Visited a maker of welding robots that supplies metal shops building frames, trailers and furniture. It wants a six-axis arc welding robot arm, sold complete with wire feeder, spool holder and torch: 1,500 a year, in the middle of the market on price.

What the arm must do:
- Reach 1,454 mm from the waist axis to the wrist centre, and carry 10 kg at the tool flange, torch included.
- Turn the first three axes at 150°/s or more and the wrist axes at 200°/s or more. Most of a cycle is slow seam travel, with short quick moves between.
- Swing the waist 150° each way, and roll forearm and torch 170° each way, for pipe joints.
- Repeat within 0.1 mm either way.
- Weld at 350 A, 60% duty, with 1.2 mm wire from standard 15 kg S 270 spools (EN ISO 544).

The torch lead catches on jigs with their present robots. Users want to reach into frames without that.

It stands on their existing pedestal: four M16 bolts, 290 mm apart fore and aft and 260 mm across. The base with its sockets may take 550 by 350 mm. The arm with its welding gear, but no wire, may weigh 210 kg, the limit of their hoist. Their cabinet drives 220 V servo motors.

Expect spatter and grinding dust. If power fails, the arm must hold its pose and still know its position afterwards. Welding current must not stray through the arm. A shop's own fitter must be able to change worn cables without cutting off plugs. ISO 10218-1 applies.

The maker machines castings and assembles. It can hob gear teeth but not grind them, and won't pay for high-pressure casting dies.

**Design reasoning**

**What loads the shoulder**

The worst pose is the arm stretched level. With its centre at the flange, the 10 kg then hangs 1.38 m from the shoulder and asks for 10 × 9.81 × 1.38 = 135 N m. The arm's own weight asks for far more: I estimate 564 N m in all at the shoulder and 189 N m at the elbow. So every kilogram beyond the shoulder has to earn its place, and weight in base and turret matters much less.

For the wrist I take the 10 kg centred 150 mm beyond the flange. That gives 98 N × 0.256 m = 25 N m at the bend axis, and the same at the roll axis when the wrist is bent square.

**Six joints in series**

The shoulder stands 180 mm ahead of the waist axis. The lower arm is 605 mm long; the roll axis lies 210 mm above the elbow, and the wrist centre 635 mm ahead of it. Reach is 180 + 605 + √(210² + 635²) = 1,454 mm.

A parallel linkage could keep the elbow motor at the shoulder. Its 7.3 kg at 605 mm costs 43 N m there. But I want 80° of elbow travel each way, which leaves a parallelogram 10° from flat. The rod force is then 1/sin 10°, nearly six times that at square. The motor goes on the elbow.

The wrist motors sit in the forearm's root and drive by belt. At the wrist centre they would add about 8 N m to the shoulder, and bulk where the arm reaches into frames.

**Where wire and feeder ride**

A 15 kg spool on the elbow would add 15 × 9.81 × 0.605 = 89 N m, so it stands on the turret. The feeder could stand there too, but its torch cable would then have to bend past shoulder and elbow. I put it on the elbow: the torch cable is only 786 mm long, and a free conduit brings the wire.

**A torch cable inside the wrist**

A cable slung outside the forearm is cheap and catches on jigs. This one passes through the roll axis, lies between the fork's prongs and goes out through the flange. The roll shaft's bore is 36 mm and the twist liner's 37 mm; the cable's feeder plug, 23 mm across, passes both.

This calls for large-bore strain wave units, which carry less than solid ones of their size. A swivel at the torch keeps the last axis from twisting the cable. The leads of the two wrist motors stay apart from it, in a loose coil of 2.2 turns round the roll shaft.

Eight ropes of 10 mm² carry the current. At 60% duty, 350 A heats as 271 A do: 34 A per rope.

**Six drives**

- Waist: 1.5 kW through a 22:74 spur pair and a hollow 32.54:1 cycloidal reducer, 109:1 in all. 4.8 N m × 109 less 20% gives 420 N m. The motor stands beside the axis, so the harnesses rise through a 50 mm liner.
- Shoulder: 2 kW, 121:1. The reducer sets the limit: 572 N m at a mean of 5 rpm, 1,029 to start and stop. I estimate 876 at most in motion and 366 as a root mean square.
- Elbow: 1 kW, 121:1, 231 N m rated, 412 peak, against an estimated 328.
- Roll: 200 W, 2:1 belt and 50:1 unit, 43 N m against 25.
- Bend: 200 W, 1:1 belt and 100:1 unit, 40 N m against 25.
- Twist: 400 W, 40:24 belt, mitre gears and 30:1 unit, 15 N m. A load 50 mm off the axis asks for 5.

At 169°/s the shoulder motor turns at 28.2 × 121 = 3,410 rpm, below its 4,500. Every joint motor has a brake. The shoulder's holds 12 × 121 = 1,452 N m, well above 564. Encoders count whole turns, and two cells in the base keep them alive.

**Iron below, aluminium above**

Base and turret are sand cast in ductile iron, which is stiff and cheap where weight does little harm. Lower arm, elbow, forearm and wrist are sand cast in A356 and treated to T6. At 1,500 a year, patterns and cores suit these hollow shapes; they ask for about 1.1° of draft and 2 mm of stock on machined faces. The rear cover and forearm covers are simple shells, so they are gravity die cast.

The lower arm bolts to the shoulder reducer with six M12. Four stand at 48 mm radius and two at 42, so 1,029 N m puts 3.7 kN on each. At a friction of 0.15 that needs at least 25 kN of clamping. Tightened to about 42 kN, as class 8.8 allows, they press 136 MPa on the aluminium under washers 24 mm across. Class and tightening torque are still to be set, with what the casting bears.

Brackets and feeder panels are laser cut, and folded where they need it; the louvred hood is punched instead. Shafts, liners and pulleys are turned. The spur pair is hobbed and case-hardened; the mitre pair needs ground teeth, so it is bought. Motors, reducers, wire drive and torch body are bought too.

**Keeping welding current out of the bearings**

The feeder stands on 6 mm of acetal, with insulating sleeves round its bolts. In the torch the current runs in an inner copper tube; housing, neck jacket and nozzle are insulated from it. Protective earth has its own bar in the base.

**Building it and changing cables**

The waist is built upside down, turned over, and given its motor. Shoulder drive and lower arm follow. The elbow is built on a bench with the coil already wound, then bolted on, followed by forearm and wrist. The other harnesses, feeder, torch, covers and spool holder come last.

On the motor harnesses glands are split and grommets slit, so they go in and out with their plugs on. The wrist harness unplugs inside the dome on the elbow, and comes out with the roll shaft. The welding bundle runs unbroken through a closed grommet and gland, so its small feeder plugs are fitted in place and its sockets soldered. The torch cable is pushed in from the flange.

**Check against the brief**

- Reach: met, 1,454 mm.
- 10 kg: not shown yet, as the estimates come close to the ratings. Centred at the flange it makes 564 N m at the shoulder at full stretch; 150 mm further out it adds 15 and makes 579. The root mean square rises to 366 × (1.53/1.38)² = 450 at most; the reducer's 572 is for a mean weighted by speed, still to be worked out. Starts and stops then take up to 579 + (876 − 564) × 1.23 = 963 of 1,029, and the motor holds 6.4 × 121 less 20%, 620 N m. At the elbow the same load makes 189 + 15 = 204 of 231 at rest, and up to 204 + (328 − 189) × (0.925/0.775)² = 402 of 412 in starts and stops. The margins of the motor's hold and of starts and stops are slim, so the sums must be redone with weighed parts, and full stretch tested, before release.
- Speed: met, 169°/s on the first three axes and 222°/s on the slowest wrist axis.
- Travel: met, 167° at the waist, 190° in roll, 210° in twist.
- Repeatability: to be tested.
- 350 A: torch body, neck and swivel are bought for 350 A, but their makers must confirm the 60% duty; heating to be tested.
- Wire and spool: met; rolls and tip are for 1.2 mm, and the 50 mm hub takes the S 270 spool's 50.5 mm bore.
- Torch lead: not shown for every pose. As laid, it lies inside the arm's outline from the rear cover to the flange, though open to view between the prongs. How far its slack bows out at the ends of the bend is to be tested. The wire's free conduit stands out some 650 mm to the left and could catch too; its length and guides must be worked out.
- Pedestal: met, four 18 mm holes at 290 by 260 mm. Base with sockets: met, about 495 by 340 mm of 550 by 350.
- Mass: met by estimate, 185 kg of 210.
- 220 V: met by all six joint motors.
- Power failure: brakes and backup cells are fitted; to be tested.
- Stray current and dust: the current is insulated as described. Motors and reducers are sealed, the forearm covers have gaskets, and the feeder's louvres open downward. Both to be tested.
- Cable changes: met for the motor harnesses and the torch cable; missed for the welding bundle, whose small plugs and soldered ends must come off. Before the arm is sold, its grommet and gland must be split too, and the soldered ends become plugs that pass them and the waist's liner; room for these in base and feeder has to be worked out. The model still has the closed grommet and gland and the soldered ends.
- ISO 10218-1: to be assessed together with the cabinet. With the feeder on, only the controller ends the elbow's travel at −80°: that limit must be safety-rated, or the buffer moved.
- Cost: not costed; parts and hours must be priced against the middle of the market.

**What stays open**

At the ends of travel the torch cable twists an estimated 218° each way, against 197° advised. Cutting the roll to the 170° asked takes off about 20°; a longer cable must do the rest. It also bends tighter at the wrist than advised, as does the arm's sleeve at shoulder and elbow; both need wider curves or finer strands. Both are wear parts. Worn through, they could put welding current or 220 V on the arm, so before the arm is sold a life test must set the hours after which each is changed. The coil only just meets its bend limit, and only as laid, so it needs a life test. The roll motor's encoder lead is bent to a radius of about 16 mm, against 20 advised, and must be laid anew.

The two large-bore units must be checked on the supplier's drawings before patterns are cut. Some lugs on base, turret and forearm are thicker than the walls that feed them, so the first castings get sectioned. The roll axis has seats cut from both ends of the barrel; the second set-up is trued on a bore cut in the first.

design.py (build123d, millimetres) builds the pieces and their assembly, and ends with product, the parts list, where each made piece names the folder of its shop programs. Its other words: bodies: what moves as one, the first standing still; joins: how the copies of a body hold; joints: a tree, each at 0 in the pose drawn; stops: copies that meet at the end of a range; couples: gears, screws, belts and cables; springs: their two ends; cables: drawn only; order: each copy with the way it comes from, and how far; show: about six seconds of the product at work; stands: false if it is held, hung or bolted down; mounted: what a wall, door or bench holds; yearly: how many are made in a year; spec: the ratings, loads, sizes and flows of such a product; drives: what moves each axis; tools: tool points with their payload; harnesses: wires and cables with their ends, holds and runs, cut to length. Part 1 of 6:

FILE: design.py
"""Six-axis hollow-wrist arc welding robot, 1454 mm reach, 10 kg, with spool holder, wire feeder and torch.

Each link has a frame of its own: X forward, Y to the robot's left (the motor side), Z up.
"""
import math
from functools import cache
from typing import NamedTuple

from build123d import *


# ---------------------------------------------------------------- axes and pose
SHOULDER_X, SHOULDER_Z = 180, 440
ARM_LENGTH = 605
ELBOW_RISE = 210
WRIST_X = 635
FLANGE_X = 106
POSE_J2, POSE_J3, POSE_J5 = -22, -5.5, 70

BASE = Rot(0, 0, 180)
ARM = BASE * Pos(SHOULDER_X, 0, SHOULDER_Z) * Rot(0, POSE_J2, 0)
ELBOW = ARM * Pos(0, 0, ARM_LENGTH) * Rot(0, POSE_J3, 0)
FOREARM = ELBOW * Pos(0, 0, ELBOW_RISE)
WRIST = FOREARM * Pos(WRIST_X, 0, 0) * Rot(0, POSE_J5, 0)
FORE, LEFT, UP = Vector(1, 0, 0), Vector(0, 1, 0), Vector(0, 0, 1)
AFT, RIGHT, DOWN = -FORE, -LEFT, -UP
WAYS = {"x": FORE, "y": LEFT, "z": UP}

# ---------------------------------------------------------------- shop sizes
STOCK = 2  # on machined faces of castings
DRAFT = 1.1  # degrees, of patterns and core boxes
PLAY = 0.04  # comes off the diameter of a shaft or spigot that slips in
PRESS = 0.08  # goes on to the diameter of one that is pressed in
BEARING_FIT = 0.02  # by which one ring of a ball bearing is tight, and the other free to slide
LEAD_IN = 0.5
SLIT = 0.1  # of split glands and slit grommets, shut
CLINCH_D = 5.4  # hole of an M4 press nut
PITCH = {3: 0.5, 4: 0.7, 5: 0.8, 6: 1, 8: 1.25, 10: 1.5, 12: 1.75, 16: 2}
CLEAR = {3: 3.4, 4: 4.5, 5: 5.5, 6: 6.6, 8: 9, 10: 11, 12: 13.5, 16: 18}
WASHER = {4: (4.3, 9, 0.8), 6: (6.4, 12, 1.6), 10: (10.5, 20, 2), 12: (13, 24, 2.5)}  # ISO 7089
GAUGE = 6  # each axis is at its zero when a pin (J1 to J3) or a key (J4 to J6) of this size enters both links

# ---------------------------------------------------------------- stops
STOP_PIN_D, STOP_PIN_L, STOP_PIN_SUNK, STOP_PIN_R = 16, 36, 24, 175
LUG_W, LUG_INNER, LUG_OUTER, LUG_Y, BLOCK_W, BLOCK_Y = 24, 101, 129, -46, 28, -72
BUFFER_D, BUFFER_H, BUFFER_STUD = 25, 16, 10
STOP_RING_D, STOP_RING_H, STOP_BOLT_D, STOP_BOLT_L, STOP_BOLT_THREAD = 24, 14, 12, 40, 16

# ---------------------------------------------------------------- base
FOOT_L, FOOT_W, FOOT_H = 340, 310, 22
ANCHOR_X, ANCHOR_Y = 145, 130
BASE_R, BASE_H, BASE_WALL = 166, 156, 10
BOX_END, BOX_FRONT, BOX_W, BOX_LOW, BOX_TOP, NECK_W = -272, -200, 304, 8, 143, 200
DECK_LOW, DECK_TOP = 60, 78
PLATE_T = 4
SOCKET_Z, SOCKET_YS = 76, (108, 42)
BOARD_W, BOARD_H, BOARD_T, BOARD_X, BOARD_Y = 44, 100, 1.6, -216, -116
BOARD_HOLES = [(x, y) for x in (-17, 17) for y in (-45, 45)]
CELL_X, CELL_Y = 9.5, -10

# ---------------------------------------------------------------- waist drive
J1_RATIO, GEAR_MODULE, CENTRE_TEETH, PINION_TEETH, BACKLASH = 32.54, 2, 74, 22, 0.1
J1_FLANGE_LOW, J1_FLANGE_TOP, J1_PILOT, J1_CASE_PCD, J1_CARRIER_PCD = 100, 122, 182, 204, 126
GEAR_Z, GEAR_W, GEAR_BORE, GEAR_PCD = 150, 12, 86, 98
J1_OFFSET, J1_BEARING = GEAR_MODULE * (CENTRE_TEETH + PINION_TEETH) / 2, 84
TUBE_D, TUBE_BORE, TUBE_LINER_BORE = 60, 54, 50
SUMP_D, SUMP_DEPTH, OUTLET_R, OUTLET_Z, OUTLET_BEARING = 100, 1.5, 44, 68, 30

# ---------------------------------------------------------------- turret
TURRET_LOW, LEDGE_Z, TURRET_FLOOR, RIM_Z, TURRET_R, TURRET_WALL = 158, 169, 177, 287, 186, 8
CHEEK_R, CHEEK_RIGHT, CHEEK_LEFT, J2_MOTOR_Y = 99, -30, 8, 15
GUARD_Y, SPOOL_PAD_Y = -188, 188
# height, rear, front, right, left, fullness, and that of the rear half where it differs
BOWL_ROWS = [(164, -184, 184, -184, 184, 2, 2), (210, -184, 192, -184, 184, 2.2, 2), (265, -184, 214, -184, 184, 2.5, 2),
             (335, -184, 248, -184, 184, 2.9, 2), (395, -184, 269, -184, 184, 2.7, 2), (450, -184, 276, -184, 184, 2.4, 2)]
HAUNCH_ROWS = [(165, -182, 182, -180, 180, 2), (215, -182, 184, -162, 162, 2), (270, -176, 177, -130, 130, 2),
               (319, -150, 150, -98, 98, 2), (352, -108, 108, -66, 66, 2)]
SLEEVE_D, BUNDLE_D, WRIST_LEAD_D = 30, 21, 10

# ---------------------------------------------------------------- motors and reducers
MOTOR_FRAME, MOTOR_PILOT, MOTOR_PCD, MOTOR_SHAFT, MOTOR_FLANGE, MOTOR_REACH = 130, 110, 145, 22, 14, 32
LONG_MOTOR, SHORT_MOTOR = 173, 153
SERVO_FRAME, SERVO_PILOT, SERVO_PCD, SERVO_SHAFT, SERVO_FLANGE = 60, 50, 70, 14, 7
LONG_SERVO, SHORT_SERVO = 121, 104


class Cycloidal(NamedTuple):
    """A solid-shaft cycloidal reducer in the usual frames of 190 and 145 mm; lengths count from the case's seat."""
    flange_d: float
    flange_t: float
    pilot: float
    case_pcd: float
    case_bolt: int
    output_d: float
    length: float
    output_bolt: int
    inner_r: float
    outer_r: float
    ratio: int


class Wave(NamedTuple):
    """A sealed large-bore strain wave unit in the usual frames of 113 x 62.5 and 93 x 53; lengths count from the case's rear face."""
    size: int
    case_d: float
    case_t: float
    case_pcd: float
    case_screw: int
    hub_d: float
    output_pcd: float
    pilot: float
    bore: float
    input_d: float
    input_l: float
    ratio: int


J2_UNIT = Cycloidal(190, 24, 160, 175, 8, 135, 48, 12, 42, 48, 121)
J3_UNIT = Cycloidal(145, 20, 124, 135, 6, 105, 45, 10, 31, 37, 121)
UNIT_SPIGOT, J2_CLOCK, J3_CLOCK = 19, 18, 7
J4_UNIT = Wave(32, 113, 37, 102, 4, 88, 77, 66, 55, 65, 21.5, 50)
J6_UNIT = Wave(25, 93, 31, 84, 3, 72, 61, 50, 41, 50, 18, 30)
WAVE_NOSE, J4_INPUT_PCD = 4, 60
ROLL_BEARING, BEND_BEARING, BEVEL_BEARING = (100, 125, 13), (70, 90, 10), (15, 28, 7)  # bore, outside, width
J5_FLANGE_D, J5_PILOT, J5_CASE_PCD, J5_HUB, J5_OUT_PCD, J5_OUT_Y, J5_SPIGOT, J5_RATIO = 90, 70, 81, 50, 26, 34, 14, 100
BELT_PITCH, BELT_W, SMALL_TEETH, TWIST_TEETH, LARGE_TEETH, PULLEY_W = 5, 9, 24, 40, 48, 14  # HTD 5M
BEVEL_MODULE, BEVEL_TEETH, BEVEL_FACE = 2, 32, 8
LINER_D, LINER_BORE, ROLL_BORE = 44, 41, 36
TWIST_LINER_D, TWIST_LINER_BORE, TWIST_LINER_X = 40, 37, 19

# ---------------------------------------------------------------- lower arm
ARM_WALL, ARM_HUB_R, ARM_TOP_R = 13, 96, 75
J3_SEAT_Y, J3_MOTOR_Y = -52, -16
J2_OUT_Y, J3_OUT_Y = CHEEK_RIGHT - J2_UNIT.length, J3_SEAT_Y - J3_UNIT.length
J2_WEB, J3_WEB = 18, 15
# along, rear, front, outer, inner, fullness
ARM_ROWS = [(0, -92, 92, -121, -70, 4), (50, -97, 85, -134, -69, 4), (100, -99, 65, -154, -75, 4.2), (150, -101, 50, -172, -86, 4.4),
            (200, -102, 38, -183, -97, 4.5), (250, -102, 32, -188, -104, 4.5), (300, -101, 30, -190, -107, 4.5),
            (350, -100, 30, -189, -108, 4.5), (400, -97, 33, -185, -107, 4.5), (450, -93, 39, -179, -103, 4.5),
            (500, -88, 48, -168, -97, 4.3), (550, -82, 60, -153, -91, 4), (605, -72, 71, -138, -88, 4)]
SLEEVE_SADDLES = [(-30, -112, 140), (-27, -118, 478)]
BUNDLE_SADDLES = [(-28, -189, 195), (-29, -189, 398)]
SADDLE_T, SADDLE_FOOT = 2, 12

# ---------------------------------------------------------------- elbow
BARREL_R, BARREL_REAR, BARREL_FRONT = 72, 83, 258
J4_MOTOR_X, J4_MOTOR_Y, J4_SEAT_X, J4_PULLEY_X = 113, 121, 105, 88
DATUM_BORE, LOOP_R, LOOP_START, ROLL_BEARING_X, ROLL_END = 92, 65, 151, 243, 260
REAR_COVER_X, DOME_Y = 53, -76
# height, rear, front, right, left, fullness
NECK_ROWS = [(-66, 10, 58, -50, -6, 5), (0, 20, 124, -51, 22, 5), (60, 40, 174, -51, 39, 4.5), (100, 62, 209, -51, 44, 4.5),
             (140, 92, 238, -51, 52, 4.5), (180, 100, 250, -54, 61, 5)]
NECK_ROOM_ROWS = [(24, 92, 130, -42, 18, 3), (60, 84, 163, -44, 31, 3.5), (100, 86, 198, -44, 35, 3.5), (160, 108, 232, -42, 40, 3.5)]
# out to the right, rear, front, low, high, fullness
DOME_ROWS = [(74, 90, 242, 114, 277, 3.4), (110, 92, 240, 117, 275, 3.4), (144, 97, 234, 123, 271, 3.5),
             (161, 110, 221, 136, 261, 3.6), (168, 128, 205, 152, 247, 3.8)]
SPOUT_AT, SPOUT_WAY = Vector(92, -128, 106), Vector(-1, 0, -1).normalized()
SPOUT_ROWS = [(-66, -44, 44, -25.5, 40, 3), (-30, -30, 30, -24.7, 28, 3), (0, -27, 27, -24, 24, 3)]
GLAND_AT, GLAND_PLATE_D, GLAND_PLATE_T = Vector(120, 44, 62), 60, 5

# ---------------------------------------------------------------- forearm and wrist
ROOT_X, FORK_X, FORK_Y, SIDE_Y, COVER_Y, MOUNT_Y, PULLEY_Y = 263, 440, 60, 86, 100, 68, 79
# centres and radii of the side outline; a negative radius is hollow
FOREARM_SIDE = [(283, 1, 20), (305, 1, 20), (372, -55, -62), (WRIST_X, 0, 56), (380, -50, 150), (290, 70, 27)]
# along, right, left, low, high, fullness
ROOT_ROWS = [(260, -73, 73, -74, 72, 2), (285, -75, 75, -59, 80, 2.3), (310, -78, 78, -39, 86, 3),
             (340, -81, 81, -19, 90, 4.2), (375, -82, 82, -3, 92, 5.5), (412, -80, 80, 6, 88, 6)]
J5_BELT, J6_BELT, J5_MOTOR_Z, J6_MOTOR_Z, MOTOR_PLATE_T = 755, 645, 55, 54, 5
ROOT_WALL, FLOOR_LOW, FLOOR_TOP, GASKET_T, GASKET_GAP = 16, 18.5, 22.5, 1, 0.8
WRIST_R, WRIST_Y, WRIST_CHEEK, WRIST_GAP, WRIST_FRONT, J6_SEAT_X = 64, 58, 35, 20.5, 90, 54
CARTRIDGE_Y, CARTRIDGE_D, CARTRIDGE_PCD, GEAR_ROOM, GEAR_FLOOR, SEALING_CAP_D = -51, 70, 79, 68, 24.5, 35

# ---------------------------------------------------------------- torch
FLANGE_D, MOUNT_T, SHANK_D, NOZZLE_R = 72, 16, 32, 10.5
MOUNT_BORE = 42  # round the twist liner
MOUNT_SPIGOT, DOG_W, DOG_L = 3, 5, 4  # a spigot and two dogs bring the tool point back after a change of torch or neck
NECK_D, NECK_START, NECK_KNEE, NECK_BEND, NECK_R, NECK_END = 15, 326, 374, 22, 80, 52
# The current runs inside only: swivel pin, current tube, the neck's conductor, tip holder. Insulation parts it from every outer metal piece
JACKET_BORE, CONDUCTOR_D, GAS_BORE, JACKET_X, CONDUCTOR_X, NOSE_D = 13, 12, 6, 300, 271, 18
BODY_X, CURRENT_TUBE_D, CURRENT_TUBE_END, BODY_BORE, BODY_COLLAR_T = 182, 18, 294, 21, 3
PLUG_X, PLUG_D, SWIVEL_X, SWIVEL_D, FIN_W, FIN_L = 116, 23, 165, 19, 6, 5
NOZZLE_START, TIP_COLLAR, TIP_SEAT, NOZZLE_END, STICK_OUT = 57, 93, 108, 136, 12
TORCH = WRIST * Pos(NECK_KNEE, 0, 0) * Rot(0, 90 + NECK_BEND, 0)

# ---------------------------------------------------------------- feeder and spool
FEEDER_REAR, FEEDER_FRONT, FEEDER_LOW, FEEDER_TOP, FEEDER_LEFT, FEEDER_RIGHT = -222, -16, 114, 283, 18, -131
FEEDER_X, WIRE_Y, WIRE_Z = (FEEDER_REAR + FEEDER_FRONT) / 2, -12, 208
CASE_T, SKIN_T, BRACKET_T, INSULATOR_T, BOLT_SLEEVE_D = 2, 1.5, 8, 6, 9
BRACKET_WEB_Y, BRACKET_R, BRACKET_REAR, SHELF_REAR, SHELF_FRONT, NOTCH_LOW, NOTCH_TOP = -10, 12, -243, -216, -62, 68, 79
HINGE_XS, HINGE_Y, HINGE_T, LEAF_T = (-180, -58), -50, 6, 3.5
LATCH_AT = Vector(-131, FEEDER_LEFT, 159)
LOUVRE_XS, LOUVRE_ZS, LOUVRE_L, LOUVRE_W, LOUVRE_H = (-176, -62), (148, 166, 184, 230, 248), 60, 9, 4
VENT_YS, VENT_Z, VENT_L, VENT_W, LIP_H, LIP_OUT = (-68, -81, -94), 174, 14, 4, 19, 3
ROLL_TEETH, DRIVE_TEETH, ROLL_SPREAD = 30, 20, 22  # module 1
SPOOL_X, SPOOL_Z, SPOOL_PCD, SPOOL_PLATE_T = -210, 347, 74, 8
STAY_Y, STAY_T, STAY_TOP = 171, 5, 532
CONDUIT_FOOT, FERRULE_L = Vector(-320, 240, STAY_TOP), 102
CONDUIT_D, NIPPLE_START, NIPPLE_L = 9, 30, 25


# ================================================================ modelling helpers
def polar(r, degrees):
    return r * math.cos(math.radians(degrees)), r * math.sin(math.radians(degrees))


def plane(at, way):
    """The plane through a point that looks along way."""
    across = LEFT if abs(way.X) > 0.99 else (FORE - way * way.X).normalized()
    return Plane(at, x_dir=across, z_dir=way)


def put(at, way, turn=0):
    """The place of a piece whose Z points along way."""
    return plane(at, way).location * Rot(0, 0, turn)


def ring(centre, way, pcd, count, start=0):
    return [plane(centre, way).from_local_coords(polar(pcd / 2, start + 360 * k / count)) for k in range(count)]


def shifted(spots, by):
    return [Vector(p) + by for p in spots]


def outline(*corners):
    """A face through corners (x, y) or (x, y, fillet radius)."""
    points, arcs = [Vector(*c[:2]) for c in corners], []
    for k, (corner, p) in enumerate(zip(corners, points)):
        if len(corner) < 3 or not corner[2]:
            arcs.append((p, None, p))
            continue
        a, b = (points[k - 1] - p).normalized(), (points[(k + 1) % len(points)] - p).normalized()
        half = math.acos(a.dot(b)) / 2
        leg = corner[2] / math.tan(half)
        arcs.append((p + a * leg, p + (a + b).normalized() * corner[2] * (1 / math.sin(half) - 1), p + b * leg))
    return closed(arcs)


def closed(arcs):
    """A face from arcs (start, middle, end), with lines between them."""
    edges = []
    for (start, middle, end), following in zip(arcs, arcs[1:] + arcs[:1]):
        if middle is not None:
            edges.append(Edge.make_three_point_arc(start, middle, end))
        if (following[0] - end).length > 1e-6:
            edges.append(Edge.make_line(end, following[0]))
    return Face(Wire(edges))


def wrap(circles, inset=0):
    """The face that a band encloses, laid anticlockwise round circles (x, y, r)."""
    circles = [(Vector(x, y), r - inset) for x, y, r in circles]
    normals = [math.degrees(math.atan2((q - p).Y, (q - p).X) - math.acos((r - s) / (q - p).length))
               for (p, r), (q, s) in zip(circles, circles[1:] + circles[:1])]
    arcs = []
    for k, (p, r) in enumerate(circles):
        sweep_angle = (normals[k] - normals[k - 1]) % 360 - (360 if r < 0 else 0)
        arcs.append(tuple(p + Vector(*polar(r, normals[k - 1] + sweep_angle * f)) for f in (0, 0.5, 1)))
    return closed(arcs)


def oblong(x0, x1, y0, y1, r=0):
    return outline((x0, y0, r), (x1, y0, r), (x1, y1, r), (x0, y1, r))


def disc(d, x=0, y=0):
    return Pos(x, y) * Face(Wire.make_circle(d / 2))


def strip(t, r, *line):
    """The section of a bent sheet about its middle line; a point may bring its own inside radius."""
    points, sides = [Vector(*p[:2]) for p in line], ([], [])
    for k, p in enumerate(points):
        a = (p - points[k - 1] if k else points[1] - p).normalized()
        b = (points[k + 1] - p).normalized() if k + 1 < len(points) else a
        mitre, turn = UP.cross(a + b) * (t / 2 / (1 + a.dot(b))), a.cross(b).Z
        inside = line[k][2] if len(line[k]) > 2 else r
        for side, sign in zip(sides, (1, -1)):
            q = p + mitre * sign
            side.append((q.X, q.Y, 0 if abs(turn) < 1e-9 else inside if turn * sign > 0 else inside + t))
    return outline(*sides[1], *sides[0][::-1])


def across(axis, at):
    """Sketch planes: across x it is (Y, Z), across y (X, Z), across z (X, Y)."""
    return {"x": Plane.YZ.offset(at), "y": Plane.XZ.offset(-at), "z": Plane.XY.offset(at)}[axis]


def prism(sketch, axis, start, end):
    return extrude(across(axis, start) * sketch, end - start, dir=WAYS[axis], mode=Mode.PRIVATE).solid()


def rimmed(body, axis, edge):
    rims = body.edges().group_by(Axis((0, 0, 0), WAYS[axis]))
    return body.fillet(edge, rims[0] + rims[-1]) if edge else body


def pad(sketch, axis, start, end, mode=Mode.ADD, edge=0):
    """Extrudes a sketch along an axis; edge rounds the rims of both ends."""
    add(rimmed(prism(sketch, axis, start, end), axis, edge), mode=mode)


def cut(sketch, axis, start, end, edge=0):
    pad(sketch, axis, start, end, Mode.SUBTRACT, edge)


class Parting(NamedTuple):
    """Where a mould or a core box opens, across the axis along which it is drawn. Its pads narrow away from there, and its cuts widen."""
    axis: str
    at: float
    draft: float = DRAFT

    def lean(self, place):
        return abs(place - self.at) * math.tan(math.radians(self.draft))

    def along(self, sketch, start, end, edge=0, sign=1):
        """A body along the draw. The sketch holds at start, or at the parting if the body crosses it."""
        spans, halves = [(self.at, start), (self.at, end)] if min(start, end) < self.at < max(start, end) else [(start, end)], []
        for first, last in spans:
            body, away = prism(sketch, self.axis, first, last), WAYS[self.axis] * math.copysign(1, first + last - 2 * self.at)
            walls = [face for face in body.faces() if abs(face.normal_at().dot(away)) < 0.5]
            halves.append(body.draft(walls, Plane(WAYS[self.axis] * first, z_dir=away), sign * self.draft))
        return rimmed(sum(halves[1:], halves[0]).solid(), self.axis, edge)

    def slab(self, axis, start, end, reach=200):
        """All between two faces that lie along the draw; start and end hold at the parting."""
        third = WAYS[axis].cross(WAYS[self.axis])
        (low, high), lean = sorted((start, end)), self.lean(self.at + reach)
        section = outline((low, 0), (low + lean, -reach), (high - lean, -reach), (high, 0), (high - lean, reach), (low + lean, reach))
        return Solid.extrude(Plane(WAYS[self.axis] * self.at - third * 900, WAYS[axis], third) * section, third * 1800)

    def body(self, sketch, axis, start, end, edge=0):
        if axis == self.axis:
            return self.along(sketch, start, end, edge)
        low, high = sorted((start, end))
        return (rimmed(prism(sketch, axis, low - 0.2, high + 0.2), axis, edge) & self.slab(axis, start, end)).solid()

    def pad(self, sketch, axis, start, end, mode=Mode.ADD, edge=0):
        add(self.body(sketch, axis, start, end, edge), mode=mode)

    def cut(self, sketch, start, end):
        add(self.along(sketch, start, end, sign=-1), mode=Mode.SUBTRACT)


def chamfered(profile):
    """Points (r, z) of a profile whose corners may be (r, z, chamfer)."""
    out = []
    for k, corner in enumerate(profile):
        if len(corner) < 3:
            out.append(corner)
            continue
        for other in (profile[k - 1], profile[(k + 1) % len(profile)]):
            share = corner[2] / math.dist(corner[:2], other[:2])
            out.append(tuple(c + (o - c) * share for c, o in zip(corner[:2], other)))
    return out


def turn(profile, at=Location(), mode=Mode.ADD):
    """Revolves a profile, or a sketch in (r, z), about the Z of a place."""
    sketch = profile if isinstance(profile, Face) else outline(*chamfered(profile))
    add(at * revolve(Plane.XZ * sketch, Axis.Z, mode=Mode.PRIVATE), mode=mode)


def sleeve(bore, d, start, end, edge=0):
    corners = [(bore / 2, start), (d / 2, start), (d / 2, end), (bore / 2, end)]
    return [(*c, edge) if edge and c[0] else c for c in corners]


def eased(rows, count):
    """Rows at even steps, on curves that pass through the given ones without overshoot."""
    steps = [math.hypot(b[0] - a[0], max(abs(v - u) for u, v in zip(a[1:5], b[1:5]))) for a, b in zip(rows, rows[1:])]
    rates = [[(v - u) / h for u, v in zip(a, b)] for a, b, h in zip(rows, rows[1:], steps)]
    slopes = [rates[0], *([2 * p * q / (p + q) if p * q > 0 else 0 for p, q in zip(a, b)] for a, b in zip(rates, rates[1:])), rates[-1]]
    for i in range(count):
        s, k = i * sum(steps) / (count - 1), 0
        while k < len(steps) - 1 and s > steps[k]:
            s, k = s - steps[k], k + 1
        t, h = s / steps[k], steps[k]
        yield [(1 - t) ** 2 * ((1 + 2 * t) * a + t * h * p) + t * t * ((3 - 2 * t) * b + (t - 1) * h * q)
               for a, b, p, q in zip(rows[k], rows[k + 1], slopes[k], slopes[k + 1])]


def oval_point(u0, u1, v0, v1, fullness, degrees):
    c, s = polar(1, degrees)
    r = (abs(c) ** fullness + abs(s) ** fullness) ** (-1 / fullness)
    return (u0 + u1 + (u1 - u0) * r * c) / 2, (v0 + v1 + (v1 - v0) * r * s) / 2


def oval(u0, u1, v0, v1, *fullness, wall=0, parting=None):
    """A closed curve between an ellipse (fullness 2) and a rectangle; its flanks have draft from a parting across v."""
    points = [Vector(*oval_point(u0 + wall, u1 - wall, v0 + wall, v1 - wall, fullness[0 if abs(a) < 90 else -1], a)) for a in range(-180, 180, 15)]
    if parting:
        points = [p - FORE * parting.lean(p.Y) * (2 * p.X - u0 - u1) / (u1 - u0) for p in points]
    at_seam = [(8 * (points[k + 1] - points[k - 1]) - points[k + 2] + points[k - 2]) / 12 for k in (0, -1)]
    return Wire([Edge.make_spline(points, at_seam, periodic=True, parameters=list(range(25)), scale=False)])


def skin(rows, on=Plane.XY, wall=0, count=10, parting=None):
    """A smooth loft through oval sections."""
    return Solid.make_loft([on.offset(row[0]) * oval(*row[1:], wall=wall, parting=parting) for row in eased(rows, count)])


def crown(circles, axis, levels):
    """A loft through one wrapped outline, drawn in at each of the levels (place, inset)."""
    return Solid.make_loft([across(axis, at) * wrap(circles, inset).outer_wire() for at, inset in levels], ruled=True)


def quarter(rim, top, inset, width):
    """Levels of a cover: a drafted wall from its rim that rolls over into its top."""
    roll = math.copysign(min(abs(top - rim) - 4, width), top - rim)
    draft = abs(top - roll - rim) * 0.05
    return [(rim, inset), *((top - roll + polar(roll, a)[1], inset + draft + width - polar(width, a)[0]) for a in (0, 18, 36, 54, 72, 90))]


def tooth_flank(module, teeth, backlash):
    """(radius, half the tooth's angle) at the foot of the involute, the pitch circle and the tip."""
    pitch_r, pressure = module * teeth / 2, math.radians(20)
    base_r = pitch_r * math.cos(pressure)
    half = (math.pi * module / 2 - backlash) / 2 / pitch_r + math.tan(pressure) - pressure
    radii = (max(base_r, pitch_r - 1.25 * module), pitch_r, pitch_r + module)
    return [(r, math.degrees(half - math.tan(math.acos(base_r / r)) + math.acos(base_r / r))) for r in radii]


def gear(module, teeth, backlash=BACKLASH):
    """An involute spur gear's face, with a tooth on +X."""
    flank, root_r, arcs = tooth_flank(module, teeth, backlash), module * (teeth / 2 - 1.25), []
    for k in range(teeth):
        at, step = 360 * k / teeth, 360 / teeth
        arcs.append([(r, at - a) for r, a in flank])
        arcs.append([(r, at + a) for r, a in flank[::-1]])
        arcs.append([(root_r, at + a) for a in (flank[0][1], step / 2, step - flank[0][1])])
    return closed([tuple(Vector(*polar(*p)) for p in arc) for arc in arcs])


def meshed(turned_by, teeth, toward, other_teeth):
    """How far a gear is turned so that it meshes with one that lies opposite the direction toward."""
    return toward + 180 + (180 + (toward - turned_by) * teeth) / other_teeth


class Cut(NamedTuple):
    """A machined feature: its mouths are the spots, and way points out of the metal."""
    kind: str
    way: Vector
    spots: list
    d: float
    depth: float
    size: tuple = ()
    pitch: float = 0
    lead: float = 0


def drill(way, spots, d, depth):
    return Cut("drill", way, spots, d, depth)


def ream(way, spots, d, depth):
    return Cut("ream", way, spots, d, depth)


def tap(way, spots, d, depth, pitch=0):
    return Cut("tap", way, spots, d, depth, pitch=pitch or PITCH[d])


def pocket(way, spots, d, depth):
    return Cut("pocket", way, spots, d, depth)


def seat(way, spot, d, depth, lead=LEAD_IN):
    """An H7 bore with a lead-in."""
    return Cut("seat", way, [spot], d, depth, lead=lead)


def line_bore(way, spot, d, depth):
    """The finishing cut of a seat that is roughed from its other end."""
    return Cut("bore", way, [spot], d, depth)


def spigot(way, spot, d, length, outside):
    """A round that is left standing when the ring out to a diameter is milled away."""
    return Cut("spigot", way, [spot], d, length, (outside, outside))


def spot_face(way, spots, d, rise=STOCK + 1):
    return Cut("pocket", way, shifted(spots, way * rise), d, rise)


def flat(way, spots, length, width, r, rise=STOCK + 1):
    """A milled face or slot with its floor at the spots."""
    return Cut("flat", way, shifted(spots, way * rise), 2 * r, rise, (length, width))


def pilot_hole(feature):
    """Diameter and full depth of the drill that goes first."""
    if feature.kind == "tap":
        return round(feature.d - feature.pitch, 2), feature.depth + 2 * feature.pitch
    return (feature.d - 0.2, feature.depth + 1) if feature.kind == "ream" else (feature.d, feature.depth)


def machine(features):
    """Takes a list of machined features out of the part in hand."""
    tools = []
    for f in features:
        r = f.d / 2
        if f.kind == "flat":
            tool = Solid.extrude(oblong(-f.size[0] / 2, f.size[0] / 2, -f.size[1] / 2, f.size[1] / 2, r), DOWN * f.depth)
        elif f.kind == "spigot":
            tool = Solid.revolve(Plane.XZ * oblong(r, f.size[0] / 2, -f.depth, 0), 360, Axis.Z)
        else:
            profile = [(0, 0), *([(r + f.lead, 0), (r, -f.lead)] if f.lead else [(r, 0)]), (r, -f.depth)]
            d, depth = pilot_hole(f)
            if f.kind in ("tap", "ream"):
                profile += [(d / 2, -f.depth), (d / 2, -depth)]
            point = d / 2 * math.tan(math.radians(20)) if f.kind in ("drill", "tap", "ream") else 0
            tool = Solid.revolve(Plane.XZ * outline(*profile, (0, -depth - point)), 360, Axis.Z)
        tools += [put(p, f.way) * tool for p in f.spots]
    add(tools, mode=Mode.SUBTRACT)


def pierce(way, spots, d, depth):
    """Plain holes from one face."""
    machine([pocket(way, spots, d, depth)])


def scallops(spots, way, centre, lug, height):
    """Cast notches for the screw heads of a cover, open away from its centre."""
    for p in spots:
        out = p - Vector(centre)
        place = Plane(p + way * lug, x_dir=out - way * out.dot(way), z_dir=way)
        add(Solid.make_loft([place.offset(z) * oblong(-r, 24, -r, r, r).outer_wire() for z, r in ((0, 3.9), (height, 3.9 + max(1, height / 55)))], ruled=True), mode=Mode.SUBTRACT)


ORIGIN = Vector(0, 0, 0)
SHOULDER = (SHOULDER_X, SHOULDER_Z)


def on_side(y, points):
    return [Vector(x, y, z) for x, z in points]


def at_height(z, points):
    return [Vector(x, y, z) for x, y in points]


def on_end(x, points):
    return [Vector(x, y, z) for y, z in points]


def output_bolts(unit, centre, way, clock):
    """Two groups of three, between the reducer's two crankshafts."""
    return [plane(centre, way).from_local_coords(polar(r, clock + side + a))
            for side in (0, 180) for r, a in ((unit.outer_r, -35), (unit.inner_r, 0), (unit.outer_r, 35))]


# ================================================================ base
ANCHORS = at_height(FOOT_H - STOCK, [(x, y) for x in (-ANCHOR_X, ANCHOR_X) for y in (-ANCHOR_Y, ANCHOR_Y)])
J1_CARRIER_BOLTS = ring((0, 0, DECK_LOW), DOWN, J1_CARRIER_PCD, 12, 15)
PLATE_SCREWS = on_end(BOX_END, [(y, z) for y in (-142, 142) for z in (BOX_LOW + 8, BOX_TOP - 8)])
BOARD_AT = put((BOARD_X, BOARD_Y, SOCKET_Z), AFT)
BOARD_SCREWS = [(BOARD_AT * Pos(*p)).position for p in BOARD_HOLES]
# Every earth lead has a terminal of its own on a bar that is screwed to the base; the connector plate has an earth screw
EARTH_AT, EARTH_SPAN, EARTH_BAR_W, EARTH_BAR_T, EARTH_WAYS, EARTH_PITCH = Vector(BOARD_X, 122, 75), 90, 10, 8, 8, 9
EARTH_SCREWS, PLATE_EARTH = [EARTH_AT + UP * side * EARTH_SPAN / 2 for side in (-1, 1)], Vector(BOX_END, 75, 28)
TIE_PLATE_Z, TIE_PLATE_T, TONGUE_W = 25, 3, 10
TIE_PLATE_SCREWS, BASE_TIES = at_height(TIE_PLATE_Z, [(-114, -62), (-114, 62)]), at_height(TIE_PLATE_Z, [(-160, 14), (-172, -34)])
DRAINS = drill(DOWN, ring((0, 0, DECK_LOW + 2), DOWN, 256, 6), 9, 14)
BOX_MIDDLE = Vector(BOX_END - 10.5, 0, 72)
J1_GAUGE_X = -214
# Grease that is pumped in over the centre gear leaves under the reducer, through a rib of the deck
OUTLET_WAY = Vector(*polar(1, OUTLET_BEARING))
J1_OUTLET = OUTLET_WAY * (BASE_R - 0.5) + UP * OUTLET_Z
J1_GREASE_WAY = [drill(OUTLET_WAY, [J1_OUTLET], 8.8, BASE_R - OUTLET_R - 1.5), tap(OUTLET_WAY, [J1_OUTLET], 10, 10, 1)]
BASE_CUTS = [
    flat(DOWN, [ORIGIN], FOOT_L + 30, FOOT_L + 30, 40),
    flat(DOWN, at_height(3, [(0, side * FOOT_W / 2) for side in (-1, 1)]), 80, 60, 10.5),
    flat(DOWN, [BOX_MIDDLE + UP], 21, BOX_W + 26, 10.5, 70),
    spot_face(DOWN, [(0, 0, DECK_LOW)], 150),
    spot_face(DOWN, TIE_PLATE_SCREWS, 20),
    tap(DOWN, TIE_PLATE_SCREWS, 5, 10),
    drill(DOWN, J1_CARRIER_BOLTS, CLEAR[10], 24),
    drill(DOWN, shifted(ANCHORS, DOWN * (FOOT_H - STOCK)), CLEAR[16], FOOT_H + 1),
    ream(DOWN, at_height(0, [(115, -140), (115, 140)]), 10, FOOT_H + 1),
    spot_face(UP, [(0, 0, DECK_TOP + 3)], 178),
    seat(UP, (0, 0, DECK_TOP + 3), 156, 3),
    pocket(UP, [(0, 0, DECK_TOP)], SUMP_D, SUMP_DEPTH),  # its O-ring keeps the grease from the carrier's bolts
    pocket(UP, [OUTLET_WAY * (OUTLET_R - 3) + UP * (DECK_TOP - SUMP_DEPTH)], 12, DECK_TOP - OUTLET_Z + 3),
    ream(UP, [(J1_GAUGE_X, 0, BOX_TOP + 12)], GAUGE, 11),
    seat(UP, (0, 0, DECK_TOP - SUMP_DEPTH), TUBE_D, 12.5),
    pocket(UP, [(0, 0, DECK_TOP - 14)], TUBE_BORE + 2, 7),
    spot_face(UP, ANCHORS, 32),
    flat(UP, [BOX_MIDDLE + DOWN], 21, BOX_W + 26, 10.5, 75),
]
BOX_HOLES = [tap(AFT, PLATE_SCREWS, 5, 11), tap(AFT, BOARD_SCREWS, 4, 8), tap(AFT, EARTH_SCREWS, 5, 9)]


def box_plan(inset=0, rear=BOX_END - STOCK):
    wide, neck, front = BOX_W / 2 - inset, NECK_W / 2 - inset, BOX_FRONT - inset
    half = [(rear, wide), (front, wide, 8), (front + 6, neck + 22, 10), (front + 28, neck, 16), (-100, neck)]
    return outline(*[(p[0], -p[1], *p[2:]) for p in half], *half[::-1])


def outlet_rib():
    return Rot(0, 0, OUTLET_BEARING) * oblong(72, BASE_R - 6, -9, 9)


@cache
def base_outside():
    """The base as its pattern has it, drafted from the parting at the box's underside."""
    with BuildPart() as part:
        with BuildSketch(Plane.XY.offset(BOX_LOW)) as foot:
            RectangleRounded(FOOT_L, FOOT_W, 8)
        extrude(foot.sketch, FOOT_H - BOX_LOW, taper=2)
        fillet(part.edges().group_by(Axis.Z)[-1], 3)
        extrude(foot.sketch, -BOX_LOW - STOCK, taper=2)
        turn(outline((0, -STOCK), (BASE_R + 3, -STOCK), (BASE_R + 3.5, BOX_LOW), (BASE_R + 3, FOOT_H + 1), (BASE_R, FOOT_H + 4, 5),
                     (BASE_R - 2.5, BASE_H, 1.5), (0, BASE_H)))
        box = extrude(Plane.XY.offset(BOX_LOW) * box_plan(), BOX_TOP - BOX_LOW, dir=UP, taper=1, mode=Mode.PRIVATE).solid()
        add(box.fillet(4, [e for e in box.edges().group_by(Axis.Z)[-1] if e.center().X > BOX_END + 4]))
        # The stop that the pin under the turret meets.
        extrude(Plane.XY.offset(BOX_TOP - 2) * outline((-226, -14, 4), (-158, -30), (-158, 30), (-226, 14, 4)), 14, dir=UP, taper=3)
        inner = BASE_R - BASE_WALL - 2
        turn(outline((0, DECK_TOP + 3 + STOCK), (85, DECK_TOP + 3 + STOCK), (88, DECK_LOW + 12, 4), (inner - 3, DECK_LOW + 12, 6),
                     (inner, BASE_H + 1), (0, BASE_H + 1)), mode=Mode.SUBTRACT)
        extrude(Plane.XY.offset(OUTLET_Z) * outlet_rib(), 9, dir=UP, taper=10)
    return part.part


@cache
def base_room():
    """The cable room under the deck and in the connector box."""
    with BuildPart() as part:
        pad(box_plan(10, BOX_END - 10), "z", BOX_LOW + 8, BOX_TOP - 8)
        cut(disc(2 * BASE_R - 4), "z", DECK_LOW + 2, BOX_TOP)
        inner = BASE_R - BASE_WALL
        turn(outline((0, -10), (inner - 12, -10), (inner - 12, 14), (inner, 24, 6), (inner, DECK_LOW + 2, 6), (78, DECK_LOW + 2),
                     (74, DECK_LOW - STOCK), (0, DECK_LOW - STOCK)))
        for p in PLATE_SCREWS:
            cut(disc(18, p.Y, p.Z), "x", BOX_END - 10, BOX_END + 20)
        for p in (*BOARD_SCREWS, *EARTH_SCREWS):
            cut(disc(11, p.Y, p.Z), "x", BOARD_X, BOX_FRONT + 20)
        for p in TIE_PLATE_SCREWS:
            cut(disc(16, p.X, p.Y), "z", p.Z - STOCK, DECK_TOP)
        cut(outlet_rib(), "z", OUTLET_Z - 9, DECK_TOP)
        pad(disc(TUBE_BORE - 2), "z", DECK_LOW - 5, DECK_TOP + 3 + STOCK)
    return part.part


def make_base():
    with BuildPart() as part:
        add(base_outside())
        add(base_room(), mode=Mode.SUBTRACT)
        machine([DRAINS, *BASE_CUTS, *BOX_HOLES, *J1_GREASE_WAY])
    return part.part


def tongue(root, tip, y):
    """A cable tie goes round it and the bundle on it; its head keeps the tie on."""
    neck = tip + math.copysign(4, root - tip)
    half = [(root, TONGUE_W / 2), (neck, TONGUE_W / 2), (neck, TONGUE_W / 2 + 3), (tip, TONGUE_W / 2 + 3, 2)]
    return outline(*((p[0], y - p[1], *p[2:]) for p in half), *((p[0], y + p[1], *p[2:]) for p in half[::-1]))


def make_tie_plate():
    low = TIE_PLATE_Z - TIE_PLATE_T
    with BuildPart() as part:
        pad(oblong(-124, -104, -70, 70, 5), "z", low, TIE_PLATE_Z)
        for p in BASE_TIES:
            pad(tongue(-120, p.X - 12, p.Y), "z", low, TIE_PLATE_Z)
        pierce(UP, TIE_PLATE_SCREWS, CLEAR[5], TIE_PLATE_T)
    return part.part


PLATE_X = BOX_END - PLATE_T
SOCKETS = on_end(PLATE_X, [(y, SOCKET_Z) for y in SOCKET_YS])
SOCKET_SCREWS = [p + Vector(0, y, z) for p in SOCKETS for y in (-16, 16) for z in (-51.5, 51.5)]  # size 16B: 103 x 32
CONTROL_SOCKET, WELD_TERMINAL = on_end(PLATE_X, [(-44, 106), (-62, 48)])
BASE_FITTINGS = on_end(PLATE_X, [(-88, 116), (-120, 116), (-118, 84)])


def make_connector_plate():
    with BuildPart() as part:
        pad(oblong(-BOX_W / 2, BOX_W / 2, BOX_LOW, BOX_TOP, 4), "x", PLATE_X, BOX_END)
        for p in SOCKETS:
            cut(oblong(p.Y - 17.5, p.Y + 17.5, p.Z - 43, p.Z + 43, 3), "x", PLATE_X, BOX_END)
        pierce(AFT, shifted(PLATE_SCREWS, AFT * PLATE_T), CLEAR[5], PLATE_T)
        pierce(AFT, [CONTROL_SOCKET, WELD_TERMINAL], 20.5, PLATE_T)
        pierce(AFT, BASE_FITTINGS, 12.5, PLATE_T)
        machine(CONNECTOR_PLATE_CUTS)
    return part.part


CONNECTOR_PLATE_CUTS = [tap(AFT, SOCKET_SCREWS, 4, PLATE_T + 2), tap(AFT, [PLATE_EARTH + AFT * PLATE_T], 5, PLATE_T + 2)]


def make_battery_board():
    with BuildPart() as part:
        with BuildSketch():
            Rectangle(BOARD_W, BOARD_H)
            with Locations(*BOARD_HOLES):
                Circle(4.3 / 2, mode=Mode.SUBTRACT)
            with Locations((-CELL_X, CELL_Y), (CELL_X, CELL_Y)):
                with Locations((6, 23.2), (-6, -23.2)):  # pegs of the AA holders
                    Circle(1.3, mode=Mode.SUBTRACT)
        extrude(amount=BOARD_T)
    return part.part


# It is pressed into the base only; its tapered end slips through the centre bearing and the lip seal.
TUBE_TOP = TURRET_FLOOR - 1
MOUTH_R, MOUTH_TOP = 12, DECK_LOW + 24
BEAD_Z, BEAD_H, BEAD_PLAY, BEAD_GROOVE_W, BEAD_GROOVE_DEPTH = MOUTH_TOP - 5, 0.4, 0.3, 4, 0.6  # the mouth's bead snaps into a groove of the tube
CABLE_TUBE = [(TUBE_BORE / 2, DECK_TOP - 14, 1), ((TUBE_D + PRESS) / 2, DECK_TOP - 14, 1), ((TUBE_D + PRESS) / 2, DECK_TOP - 2), ((TUBE_D - BEARING_FIT) / 2, DECK_TOP - 1),
              ((TUBE_D - BEARING_FIT) / 2, TUBE_TOP - 3), (TUBE_D / 2 - 1, TUBE_TOP), (TUBE_BORE / 2, TUBE_TOP, LEAD_IN),
              *((TUBE_BORE / 2 + r, BEAD_Z - BEAD_PLAY + z) for r, z in ((0, BEAD_GROOVE_W), (BEAD_GROOVE_DEPTH, BEAD_GROOVE_W), (BEAD_GROOVE_DEPTH, 0), (0, 0)))]
TUBE_LINER = [(TUBE_LINER_BORE / 2, MOUTH_TOP + 0.5, 1), ((TUBE_BORE + PRESS) / 2, MOUTH_TOP + 0.5, LEAD_IN), ((TUBE_BORE + PRESS) / 2, TUBE_TOP), (29.5, TUBE_TOP),
              (29.5, TUBE_TOP + 6, LEAD_IN), (28, TUBE_TOP + 6), (25.8, TUBE_TOP + 4), (TUBE_LINER_BORE / 2, TUBE_TOP + 1)]
TUBE_MOUTH = outline((TUBE_LINER_BORE / 2, DECK_LOW - MOUTH_R, MOUTH_R), (39, DECK_LOW - MOUTH_R), (40, DECK_LOW - MOUTH_R + 1), (40, DECK_LOW), ((TUBE_BORE + PRESS) / 2, DECK_LOW),
                     ((TUBE_BORE + PRESS) / 2, BEAD_Z), (TUBE_BORE / 2 + BEAD_H, BEAD_Z), (TUBE_BORE / 2 + BEAD_H, BEAD_Z + 1),
                     (TUBE_BORE / 2 - LEAD_IN, MOUTH_TOP), (TUBE_LINER_BORE / 2 + LEAD_IN, MOUTH_TOP), (TUBE_LINER_BORE / 2, MOUTH_TOP - 1))


def make_tube_mouth():  # the harnesses turn into the tube on its trumpet
    with BuildPart() as part:
        turn(TUBE_MOUTH)
    return part.part


def make_cable_tube():
    with BuildPart() as part:
        turn(CABLE_TUBE)
    return part.part


def make_tube_liner():  # the harnesses swing on its bell mouth
    with BuildPart() as part:
        turn(TUBE_LINER)
    return part.part


GEAR_SCREWS = ring((0, 0, GEAR_W - 5), UP, GEAR_PCD, 6)
CENTRE_TIP, PINION_TIP = GEAR_MODULE * (CENTRE_TEETH / 2 + 1), GEAR_MODULE * (PINION_TEETH / 2 + 1)
CENTRE_GEAR = [(GEAR_BORE / 2, 0, LEAD_IN), (CENTRE_TIP, 0), (CENTRE_TIP, GEAR_W), (56, GEAR_W), (56, GEAR_W - 5), (GEAR_BORE / 2, GEAR_W - 5)]
CENTRE_GEAR_CUTS = [drill(UP, GEAR_SCREWS, CLEAR[5], GEAR_W - 4)]


def make_centre_gear():
    with BuildPart() as part:
        turn(CENTRE_GEAR)
        pad(gear(GEAR_MODULE, CENTRE_TEETH), "z", 0, GEAR_W, Mode.INTERSECT)
        machine(CENTRE_GEAR_CUTS)
    return part.part


PINION_START, PINION_END = 13, 29
PINION = [(MOTOR_SHAFT / 2, 6, LEAD_IN), (18, 6, 1), (18, PINION_START), (PINION_TIP, PINION_START), (PINION_TIP, PINION_END),
          (17, PINION_END), (17, MOTOR_REACH + 0.5), (MOTOR_SHAFT / 2, MOTOR_REACH + 0.5)]
PINION_KEYWAY = (6, 13.8)  # DIN 6885, shaft 22


def keyway(width, reach, start, end):
    cut(oblong(0, reach, -width / 2, width / 2), "z", start, end)


def make_pinion():
    with BuildPart() as part:
        turn(PINION)
        cut(disc(3 * PINION_TIP) - gear(GEAR_MODULE, PINION_TEETH), "z", PINION_START, PINION_END)
        keyway(*PINION_KEYWAY, 0, 40)
    return part.part


# ================================================================ turret
J1_MOTOR_AT = Vector(*polar(J1_OFFSET, J1_BEARING), TURRET_FLOOR)
J2_MOTOR_AT, J2_SEAT = Vector(SHOULDER_X, J2_MOTOR_Y, SHOULDER_Z), Vector(SHOULDER_X, CHEEK_RIGHT, SHOULDER_Z)
J1_CASE_BOLTS = ring((0, 0, J1_FLANGE_TOP), UP, J1_CASE_PCD, 8, J1_BEARING + 22.5)
J1_MOTOR_BOLTS, J2_MOTOR_BOLTS = ring(J1_MOTOR_AT, UP, MOTOR_PCD, 4, 45), ring(J2_MOTOR_AT, LEFT, MOTOR_PCD, 4, 45)
J2_CASE_BOLTS = ring(J2_SEAT, RIGHT, J2_UNIT.case_pcd, 16, 11.25)
SPOOL_BOLTS = on_side(SPOOL_PAD_Y, [(x, z) for x in (-50, 50) for z in (190, 250)])
GUARD_SCREWS = on_side(GUARD_Y, [(-106, 181), (-17, 181), (62, 181), (77, 224), (24, 277), (-138, 278)])
LID_SCREWS = at_height(RIM_Z, [(-193, -22), (-193, -100), (-157, -158), (4, -150)])
STOP_PIN_AT = Vector(STOP_PIN_R, 0, TURRET_LOW + STOCK)
# The lugs of the lower arm lie at these angles one degree past the ends of J2's range, and meet the buffers end on.
J2_STOPS = [(Pos(*SHOULDER) * Rot(0, 0, angle) * Pos((LUG_INNER + LUG_OUTER) / 2, side * (LUG_W / 2 + BUFFER_H + 0.5)), angle - 90 * side) for angle, side in ((197, 1), (-79, -1))]
J2_BUFFER_THREADS = [tap((Vector(x, 0, z) + RIGHT * math.radians(DRAFT)).normalized(), [Vector(at.position.X, BLOCK_Y, at.position.Y) + (LEFT + Vector(x, 0, z) * math.radians(DRAFT)) * BUFFER_D / 2],
                         8, BUFFER_STUD + 3) for at, toward in J2_STOPS for x, z in [polar(1, toward)]]  # square to the drafted faces
J2_GAUGE, J3_GAUGE = polar(118, -143), polar(84, 52)
J1_PLUG, J2_PLUG = Vector(-58, -30, TURRET_FLOOR), Vector(SHOULDER_X, CHEEK_LEFT, SHOULDER_Z + 75)
SLEEVE_EXIT, SLEEVE_WAY = Vector(55, -160, 254), Vector(1, 0, 1).normalized()
GEAR_ROOF = GEAR_Z + GEAR_W + 4
BRIDGE_AT, BRIDGE_SPAN, BRIDGE_H, BRIDGE_T = Vector(-88, -6, TURRET_FLOOR + 2), 112, 82, 3
BRIDGE_HOLES = [FORE * side * (BRIDGE_SPAN / 2 + 16) for side in (-1, 1)]
BRIDGE_SCREWS = [BRIDGE_AT + LEFT * p.X for p in BRIDGE_HOLES]
BRIDGE_TIES = [BRIDGE_AT + (x, y, BRIDGE_H) for x, y in ((-15, 34), (-30, -10))]
TURRET_DRAINS = at_height(TURRET_LOW, [(125, 45), (98, 102), (-85, 115), (-135, 20), (-60, -125), (-25, -130)])

TURRET_CUTS = [
    spot_face(DOWN, [(0, 0, J1_FLANGE_TOP)], 266),
    seat(DOWN, (0, 0, J1_FLANGE_TOP), J1_PILOT, 14),
    spot_face(DOWN, [(0, 0, GEAR_ROOF)], 164, GEAR_ROOF - J1_FLANGE_TOP - 14),
    seat(DOWN, (0, 0, GEAR_ROOF), 75, 8),
    pocket(DOWN, [(0, 0, GEAR_ROOF + 8)], TUBE_D + 2, 6),
    tap(DOWN, J1_CASE_BOLTS, 10, 21),
    tap(DOWN, shifted(J1_MOTOR_BOLTS, DOWN * 20), 8, 25),
    tap(DOWN, [J1_PLUG + DOWN * 11], 10, 15, 1),
    drill(DOWN, TURRET_DRAINS, 9, 22),
    spot_face(DOWN, [STOP_PIN_AT], 20),
    ream(DOWN, [STOP_PIN_AT], STOP_PIN_D, STOP_PIN_SUNK),
    ream(DOWN, [(J1_GAUGE_X, 0, LEDGE_Z)], GAUGE, 20),
    flat(UP, [J1_MOTOR_AT], MOTOR_FRAME + 2, MOTOR_FRAME + 2, 11),
    seat(UP, J1_MOTOR_AT, MOTOR_PILOT, 6),
    pocket(UP, [J1_MOTOR_AT + DOWN * 6], 52, 38),
    spot_face(UP, BRIDGE_SCREWS, 40),
    tap(UP, BRIDGE_SCREWS, 6, 11),
    flat(UP, [(-110, -70, RIM_Z)], 240, 300, 10, STOCK + 4),
    tap(UP, LID_SCREWS, 4, 8),
    spot_face(RIGHT, [J2_SEAT], J2_UNIT.flange_d + 4),
    seat(RIGHT, J2_SEAT, J2_UNIT.pilot, UNIT_SPIGOT + 1),
    tap(RIGHT, J2_CASE_BOLTS, 8, 18),
    ream(RIGHT, [(SHOULDER_X + J2_GAUGE[0], BLOCK_Y, SHOULDER_Z + J2_GAUGE[1])], GAUGE, 6),
    flat(RIGHT, [(-20, GUARD_Y, 230)], 290, 150, 25),
    tap(RIGHT, GUARD_SCREWS, 4, 8),
    flat(LEFT, [J2_MOTOR_AT], MOTOR_FRAME + 2, MOTOR_FRAME + 2, 18),
    seat(LEFT, J2_MOTOR_AT, MOTOR_PILOT, 6),
    tap(LEFT, J2_MOTOR_BOLTS, 8, 13.5),
    tap(LEFT, [J2_PLUG], 10, 21, 1),
    flat(LEFT, [(-15, SPOOL_PAD_Y, 220)], 200, 124, 25),
    tap(LEFT, SPOOL_BOLTS, 10, 15),
]


TURRET_MOULD, FLOOR_BOX = Parting("y", 0), Parting("z", TURRET_LOW)
CHEEK_HEEL, RIM_CAST = 76, RIM_Z + STOCK + 3


@cache
def turret_hull():
    """The bowl on the left, the haunch and the cable bay on the right, before they are cored out."""
    guard, top = GUARD_Y - STOCK, RIM_CAST - TURRET_MOULD.lean(GUARD_Y - STOCK)
    with BuildPart() as bowl:
        add(skin(BOWL_ROWS))
        TURRET_MOULD.pad(outline((-200, 150), (300, 150), (300, 437), (260.5, 437), (233, 343, 100), (111, RIM_CAST, 400), (-200, RIM_CAST)), "y", 0, 200, Mode.INTERSECT)
        cut(outline((50, 440), (88, 406, 60), (102, 366, 60), (150, 324), (200, 324), (200, 440)), "x", 190, 300)
    with BuildPart() as haunch:
        add(skin(HAUNCH_ROWS))
        TURRET_MOULD.pad(outline((-100, 150), (200, 150), (200, 347), (100, 347), (16, RIM_Z), (-100, RIM_Z)), "y", 0, -200, Mode.INTERSECT)
    with BuildPart() as part:
        low = LEDGE_Z + TURRET_MOULD.lean(guard)
        pad(outline((-203.4, 30, 12), (-204, 0), (-201.8, -112, 14), (-146, guard), (110, guard), (110, 0), (-170, 0), (-170, 60)), "z", LEDGE_Z - 5, RIM_CAST + 5)
        add(TURRET_MOULD.along(outline((-210, low), (88, low, 14), (104, 198, 14), (93, 217, 14), (22, top), (-210, top)), guard, 0)
            + TURRET_MOULD.along(oblong(-210, -160, LEDGE_Z, RIM_CAST), 0, 70), mode=Mode.INTERSECT)
        add(TURRET_MOULD.along(oblong(-230, -149, 150, 187), -200, 100, sign=-1) - prism(disc(2 * TURRET_R - 6), "z", 140, 200), mode=Mode.SUBTRACT)
        add([bowl.part, haunch.part])
    return part.part


@cache
def turret_frame():
    """The cheek that carries the shoulder, and the pads."""
    rear, front, crest = SHOULDER_X - CHEEK_R, SHOULDER_X + CHEEK_R, SHOULDER_Z + CHEEK_R
    with BuildPart() as spool_pad:
        pad(outline((-100, 149.5), (-66, 166), (-38, 166), (-30, 176), (30, 176), (38, 166), (70, 166), (70, 200), (-100, 200)), "z", 160, 270)
        TURRET_MOULD.pad(oblong(-97, 66, 170.5, 266, 3), "y", SPOOL_PAD_Y + STOCK, 140, Mode.INTERSECT)
    with BuildPart() as part:
        TURRET_MOULD.pad(outline((CHEEK_HEEL, 162, 6), (187, 162, 6), (189, 205, 150), (front, 400, 170), (front, crest, CHEEK_R), (rear + 1.8, crest, CHEEK_R - 0.5)),
                         "y", CHEEK_RIGHT, CHEEK_LEFT, edge=4)
        TURRET_MOULD.pad(disc(J2_UNIT.flange_d - 3, *SHOULDER), "y", CHEEK_RIGHT - STOCK, 0)
        TURRET_MOULD.pad(Pos(*SHOULDER) * oblong(-64, 64, -64, 64, 17), "y", J2_MOTOR_Y + STOCK, 0)
        TURRET_MOULD.cut(disc(J2_UNIT.pilot - 2 * STOCK, *SHOULDER), CHEEK_RIGHT - STOCK, CHEEK_RIGHT + UNIT_SPIGOT - 1)
        TURRET_MOULD.cut(disc(48, *SHOULDER), -40, 30)
        Parting("y", CHEEK_RIGHT).cut(outline((100, 196, 12), (172, 196, 12), (218, 322, 14), (100, 322, 12)), CHEEK_RIGHT + 16, CHEEK_LEFT + 1)
        for at, toward in J2_STOPS:
            TURRET_MOULD.pad(Pos(at.position) * Rot(0, 0, toward) * oblong(-BLOCK_W - 1, TURRET_MOULD.lean(BLOCK_Y), -16, 16, 4), "y", BLOCK_Y, 3, edge=2)
        TURRET_MOULD.pad(Pos(222, 329) * Rot(0, 0, 25) * oblong(-13, 13, -11, 11, 4), "y", CHEEK_RIGHT - 10, -20, edge=2)
        FLOOR_BOX.pad(disc(STOP_PIN_D + 14, STOP_PIN_R), "z", STOP_PIN_AT.Z + STOP_PIN_SUNK + 10, TURRET_LOW)
        FLOOR_BOX.pad(Pos(J1_MOTOR_AT.X, J1_MOTOR_AT.Y) * oblong(-64, 64, -64, 64, 14), "z", TURRET_FLOOR + STOCK, LEDGE_Z)
        for p in BRIDGE_SCREWS:
            FLOOR_BOX.pad(disc(30, p.X, p.Y), "z", p.Z + STOCK, LEDGE_Z)
        add(spool_pad.part)
    return part.part


@cache
def turret_outside():
    with BuildPart() as part:
        turn(outline((0, TURRET_LOW), (TURRET_R, TURRET_LOW, 2), (TURRET_R, LEDGE_Z + 4, 2), (170, TURRET_FLOOR - 1), (0, TURRET_FLOOR - 1)))
        add(turret_hull())
        TURRET_MOULD.cut(oblong(-230, -162, 150, LEDGE_Z), -200, 200)
        add(turret_frame())
        TURRET_MOULD.pad(outline((-220.4, -15, 5), (-178, -15, 3), (-178, 15, 3), (-220.4, 15, 5), (-220.7, 0, 100)), "z", LEDGE_Z, 188, edge=2)
        for d, at in ((228, ORIGIN), (68, J1_MOTOR_AT)):  # the spigot on the waist reducer
            FLOOR_BOX.pad(disc(d, at.X, at.Y), "z", J1_FLANGE_TOP - STOCK, TURRET_LOW)
        Parting("z", GEAR_ROOF).cut(disc(160), J1_FLANGE_TOP - STOCK, GEAR_ROOF - STOCK)
        Parting("z", TURRET_FLOOR).cut(disc(TUBE_BORE), TURRET_FLOOR, GEAR_Z)
    return part.part


@cache
def turret_room():
    with BuildPart() as bowl:
        add(skin([(160, *BOWL_ROWS[0][1:]), *BOWL_ROWS[1:-1], (455, *BOWL_ROWS[-1][1:])], wall=TURRET_WALL))
        pad(oblong(-200, 300, -22, 200), "z", TURRET_FLOOR, 445, Mode.INTERSECT)
    with BuildPart() as haunch:
        add(skin([(160, *HAUNCH_ROWS[0][1:]), *HAUNCH_ROWS[1:]], wall=TURRET_WALL + 2))
        pad(oblong(-100, 200, -200, -19), "z", TURRET_FLOOR, 350, Mode.INTERSECT)
        cut(oblong(-200, 90, -200, 0) - disc(318), "z", LEDGE_Z, 189)
        cut(outline((CHEEK_RIGHT, 170), (0, 170), (0, 360), (CHEEK_RIGHT - 3.6, 360)), "x", 86, 200)
    with BuildPart() as part:  # the cable bay
        FLOOR_BOX.pad(outline((-193, 20, 6), (-193, -109, 8), (-142, -179), (-142, -200), (100, -200), (100, -24), (-100, -20), (-160, 56)), "z", 300, 189)
        pad(outline((-210, 198), (-138, 198), (-128, 189), (88, 189, 4), (87, 205, 4), (-8, 300), (-210, 300)), "y", -200, 100, Mode.INTERSECT)
        for p in LID_SCREWS:
            FLOOR_BOX.cut(disc(14, p.X, p.Y), RIM_Z - 16, 301)
        cut(wrap([(GUARD_SCREWS[-1].X, GUARD_SCREWS[-1].Z, 7), (GUARD_SCREWS[-1].X, 305, 7.6)]), "y", -205, GUARD_Y + 16)
        add([bowl.part, haunch.part])
        Parting("z", RIM_Z).pad(disc(300), "z", TURRET_FLOOR, 200)
        add(turret_frame(), mode=Mode.SUBTRACT)
    return part.part


def exit_room():
    """The hole by which the arm's harness leaves the bay, with a seat for its grommet."""
    with BuildPart() as part:
        turn([(0, -20), (SLEEVE_D / 2 + 4, -20), (SLEEVE_D / 2 + 4, 0), (23, 0), (23.5, 5), (0, 5)], put(SLEEVE_EXIT, SLEEVE_WAY))
    return part.part


def make_turret():
    with BuildPart() as part:
        add(turret_outside())
        add([turret_room(), exit_room()], mode=Mode.SUBTRACT)
        machine(TURRET_CUTS + J2_BUFFER_THREADS)
    return part.part


GUARD_T = 2
BUNDLE_EXIT, BUNDLE_WAY = Vector(-98, GUARD_Y - GUARD_T, 262), Vector(1, -1, 0).normalized()
BLANK_PLUG = Vector(0, GUARD_Y - GUARD_T, 258)


def boot_slot(rim=0):
    return oblong(-23 - rim, 23 + rim, -15 - rim, 15 + rim, 15 + rim)
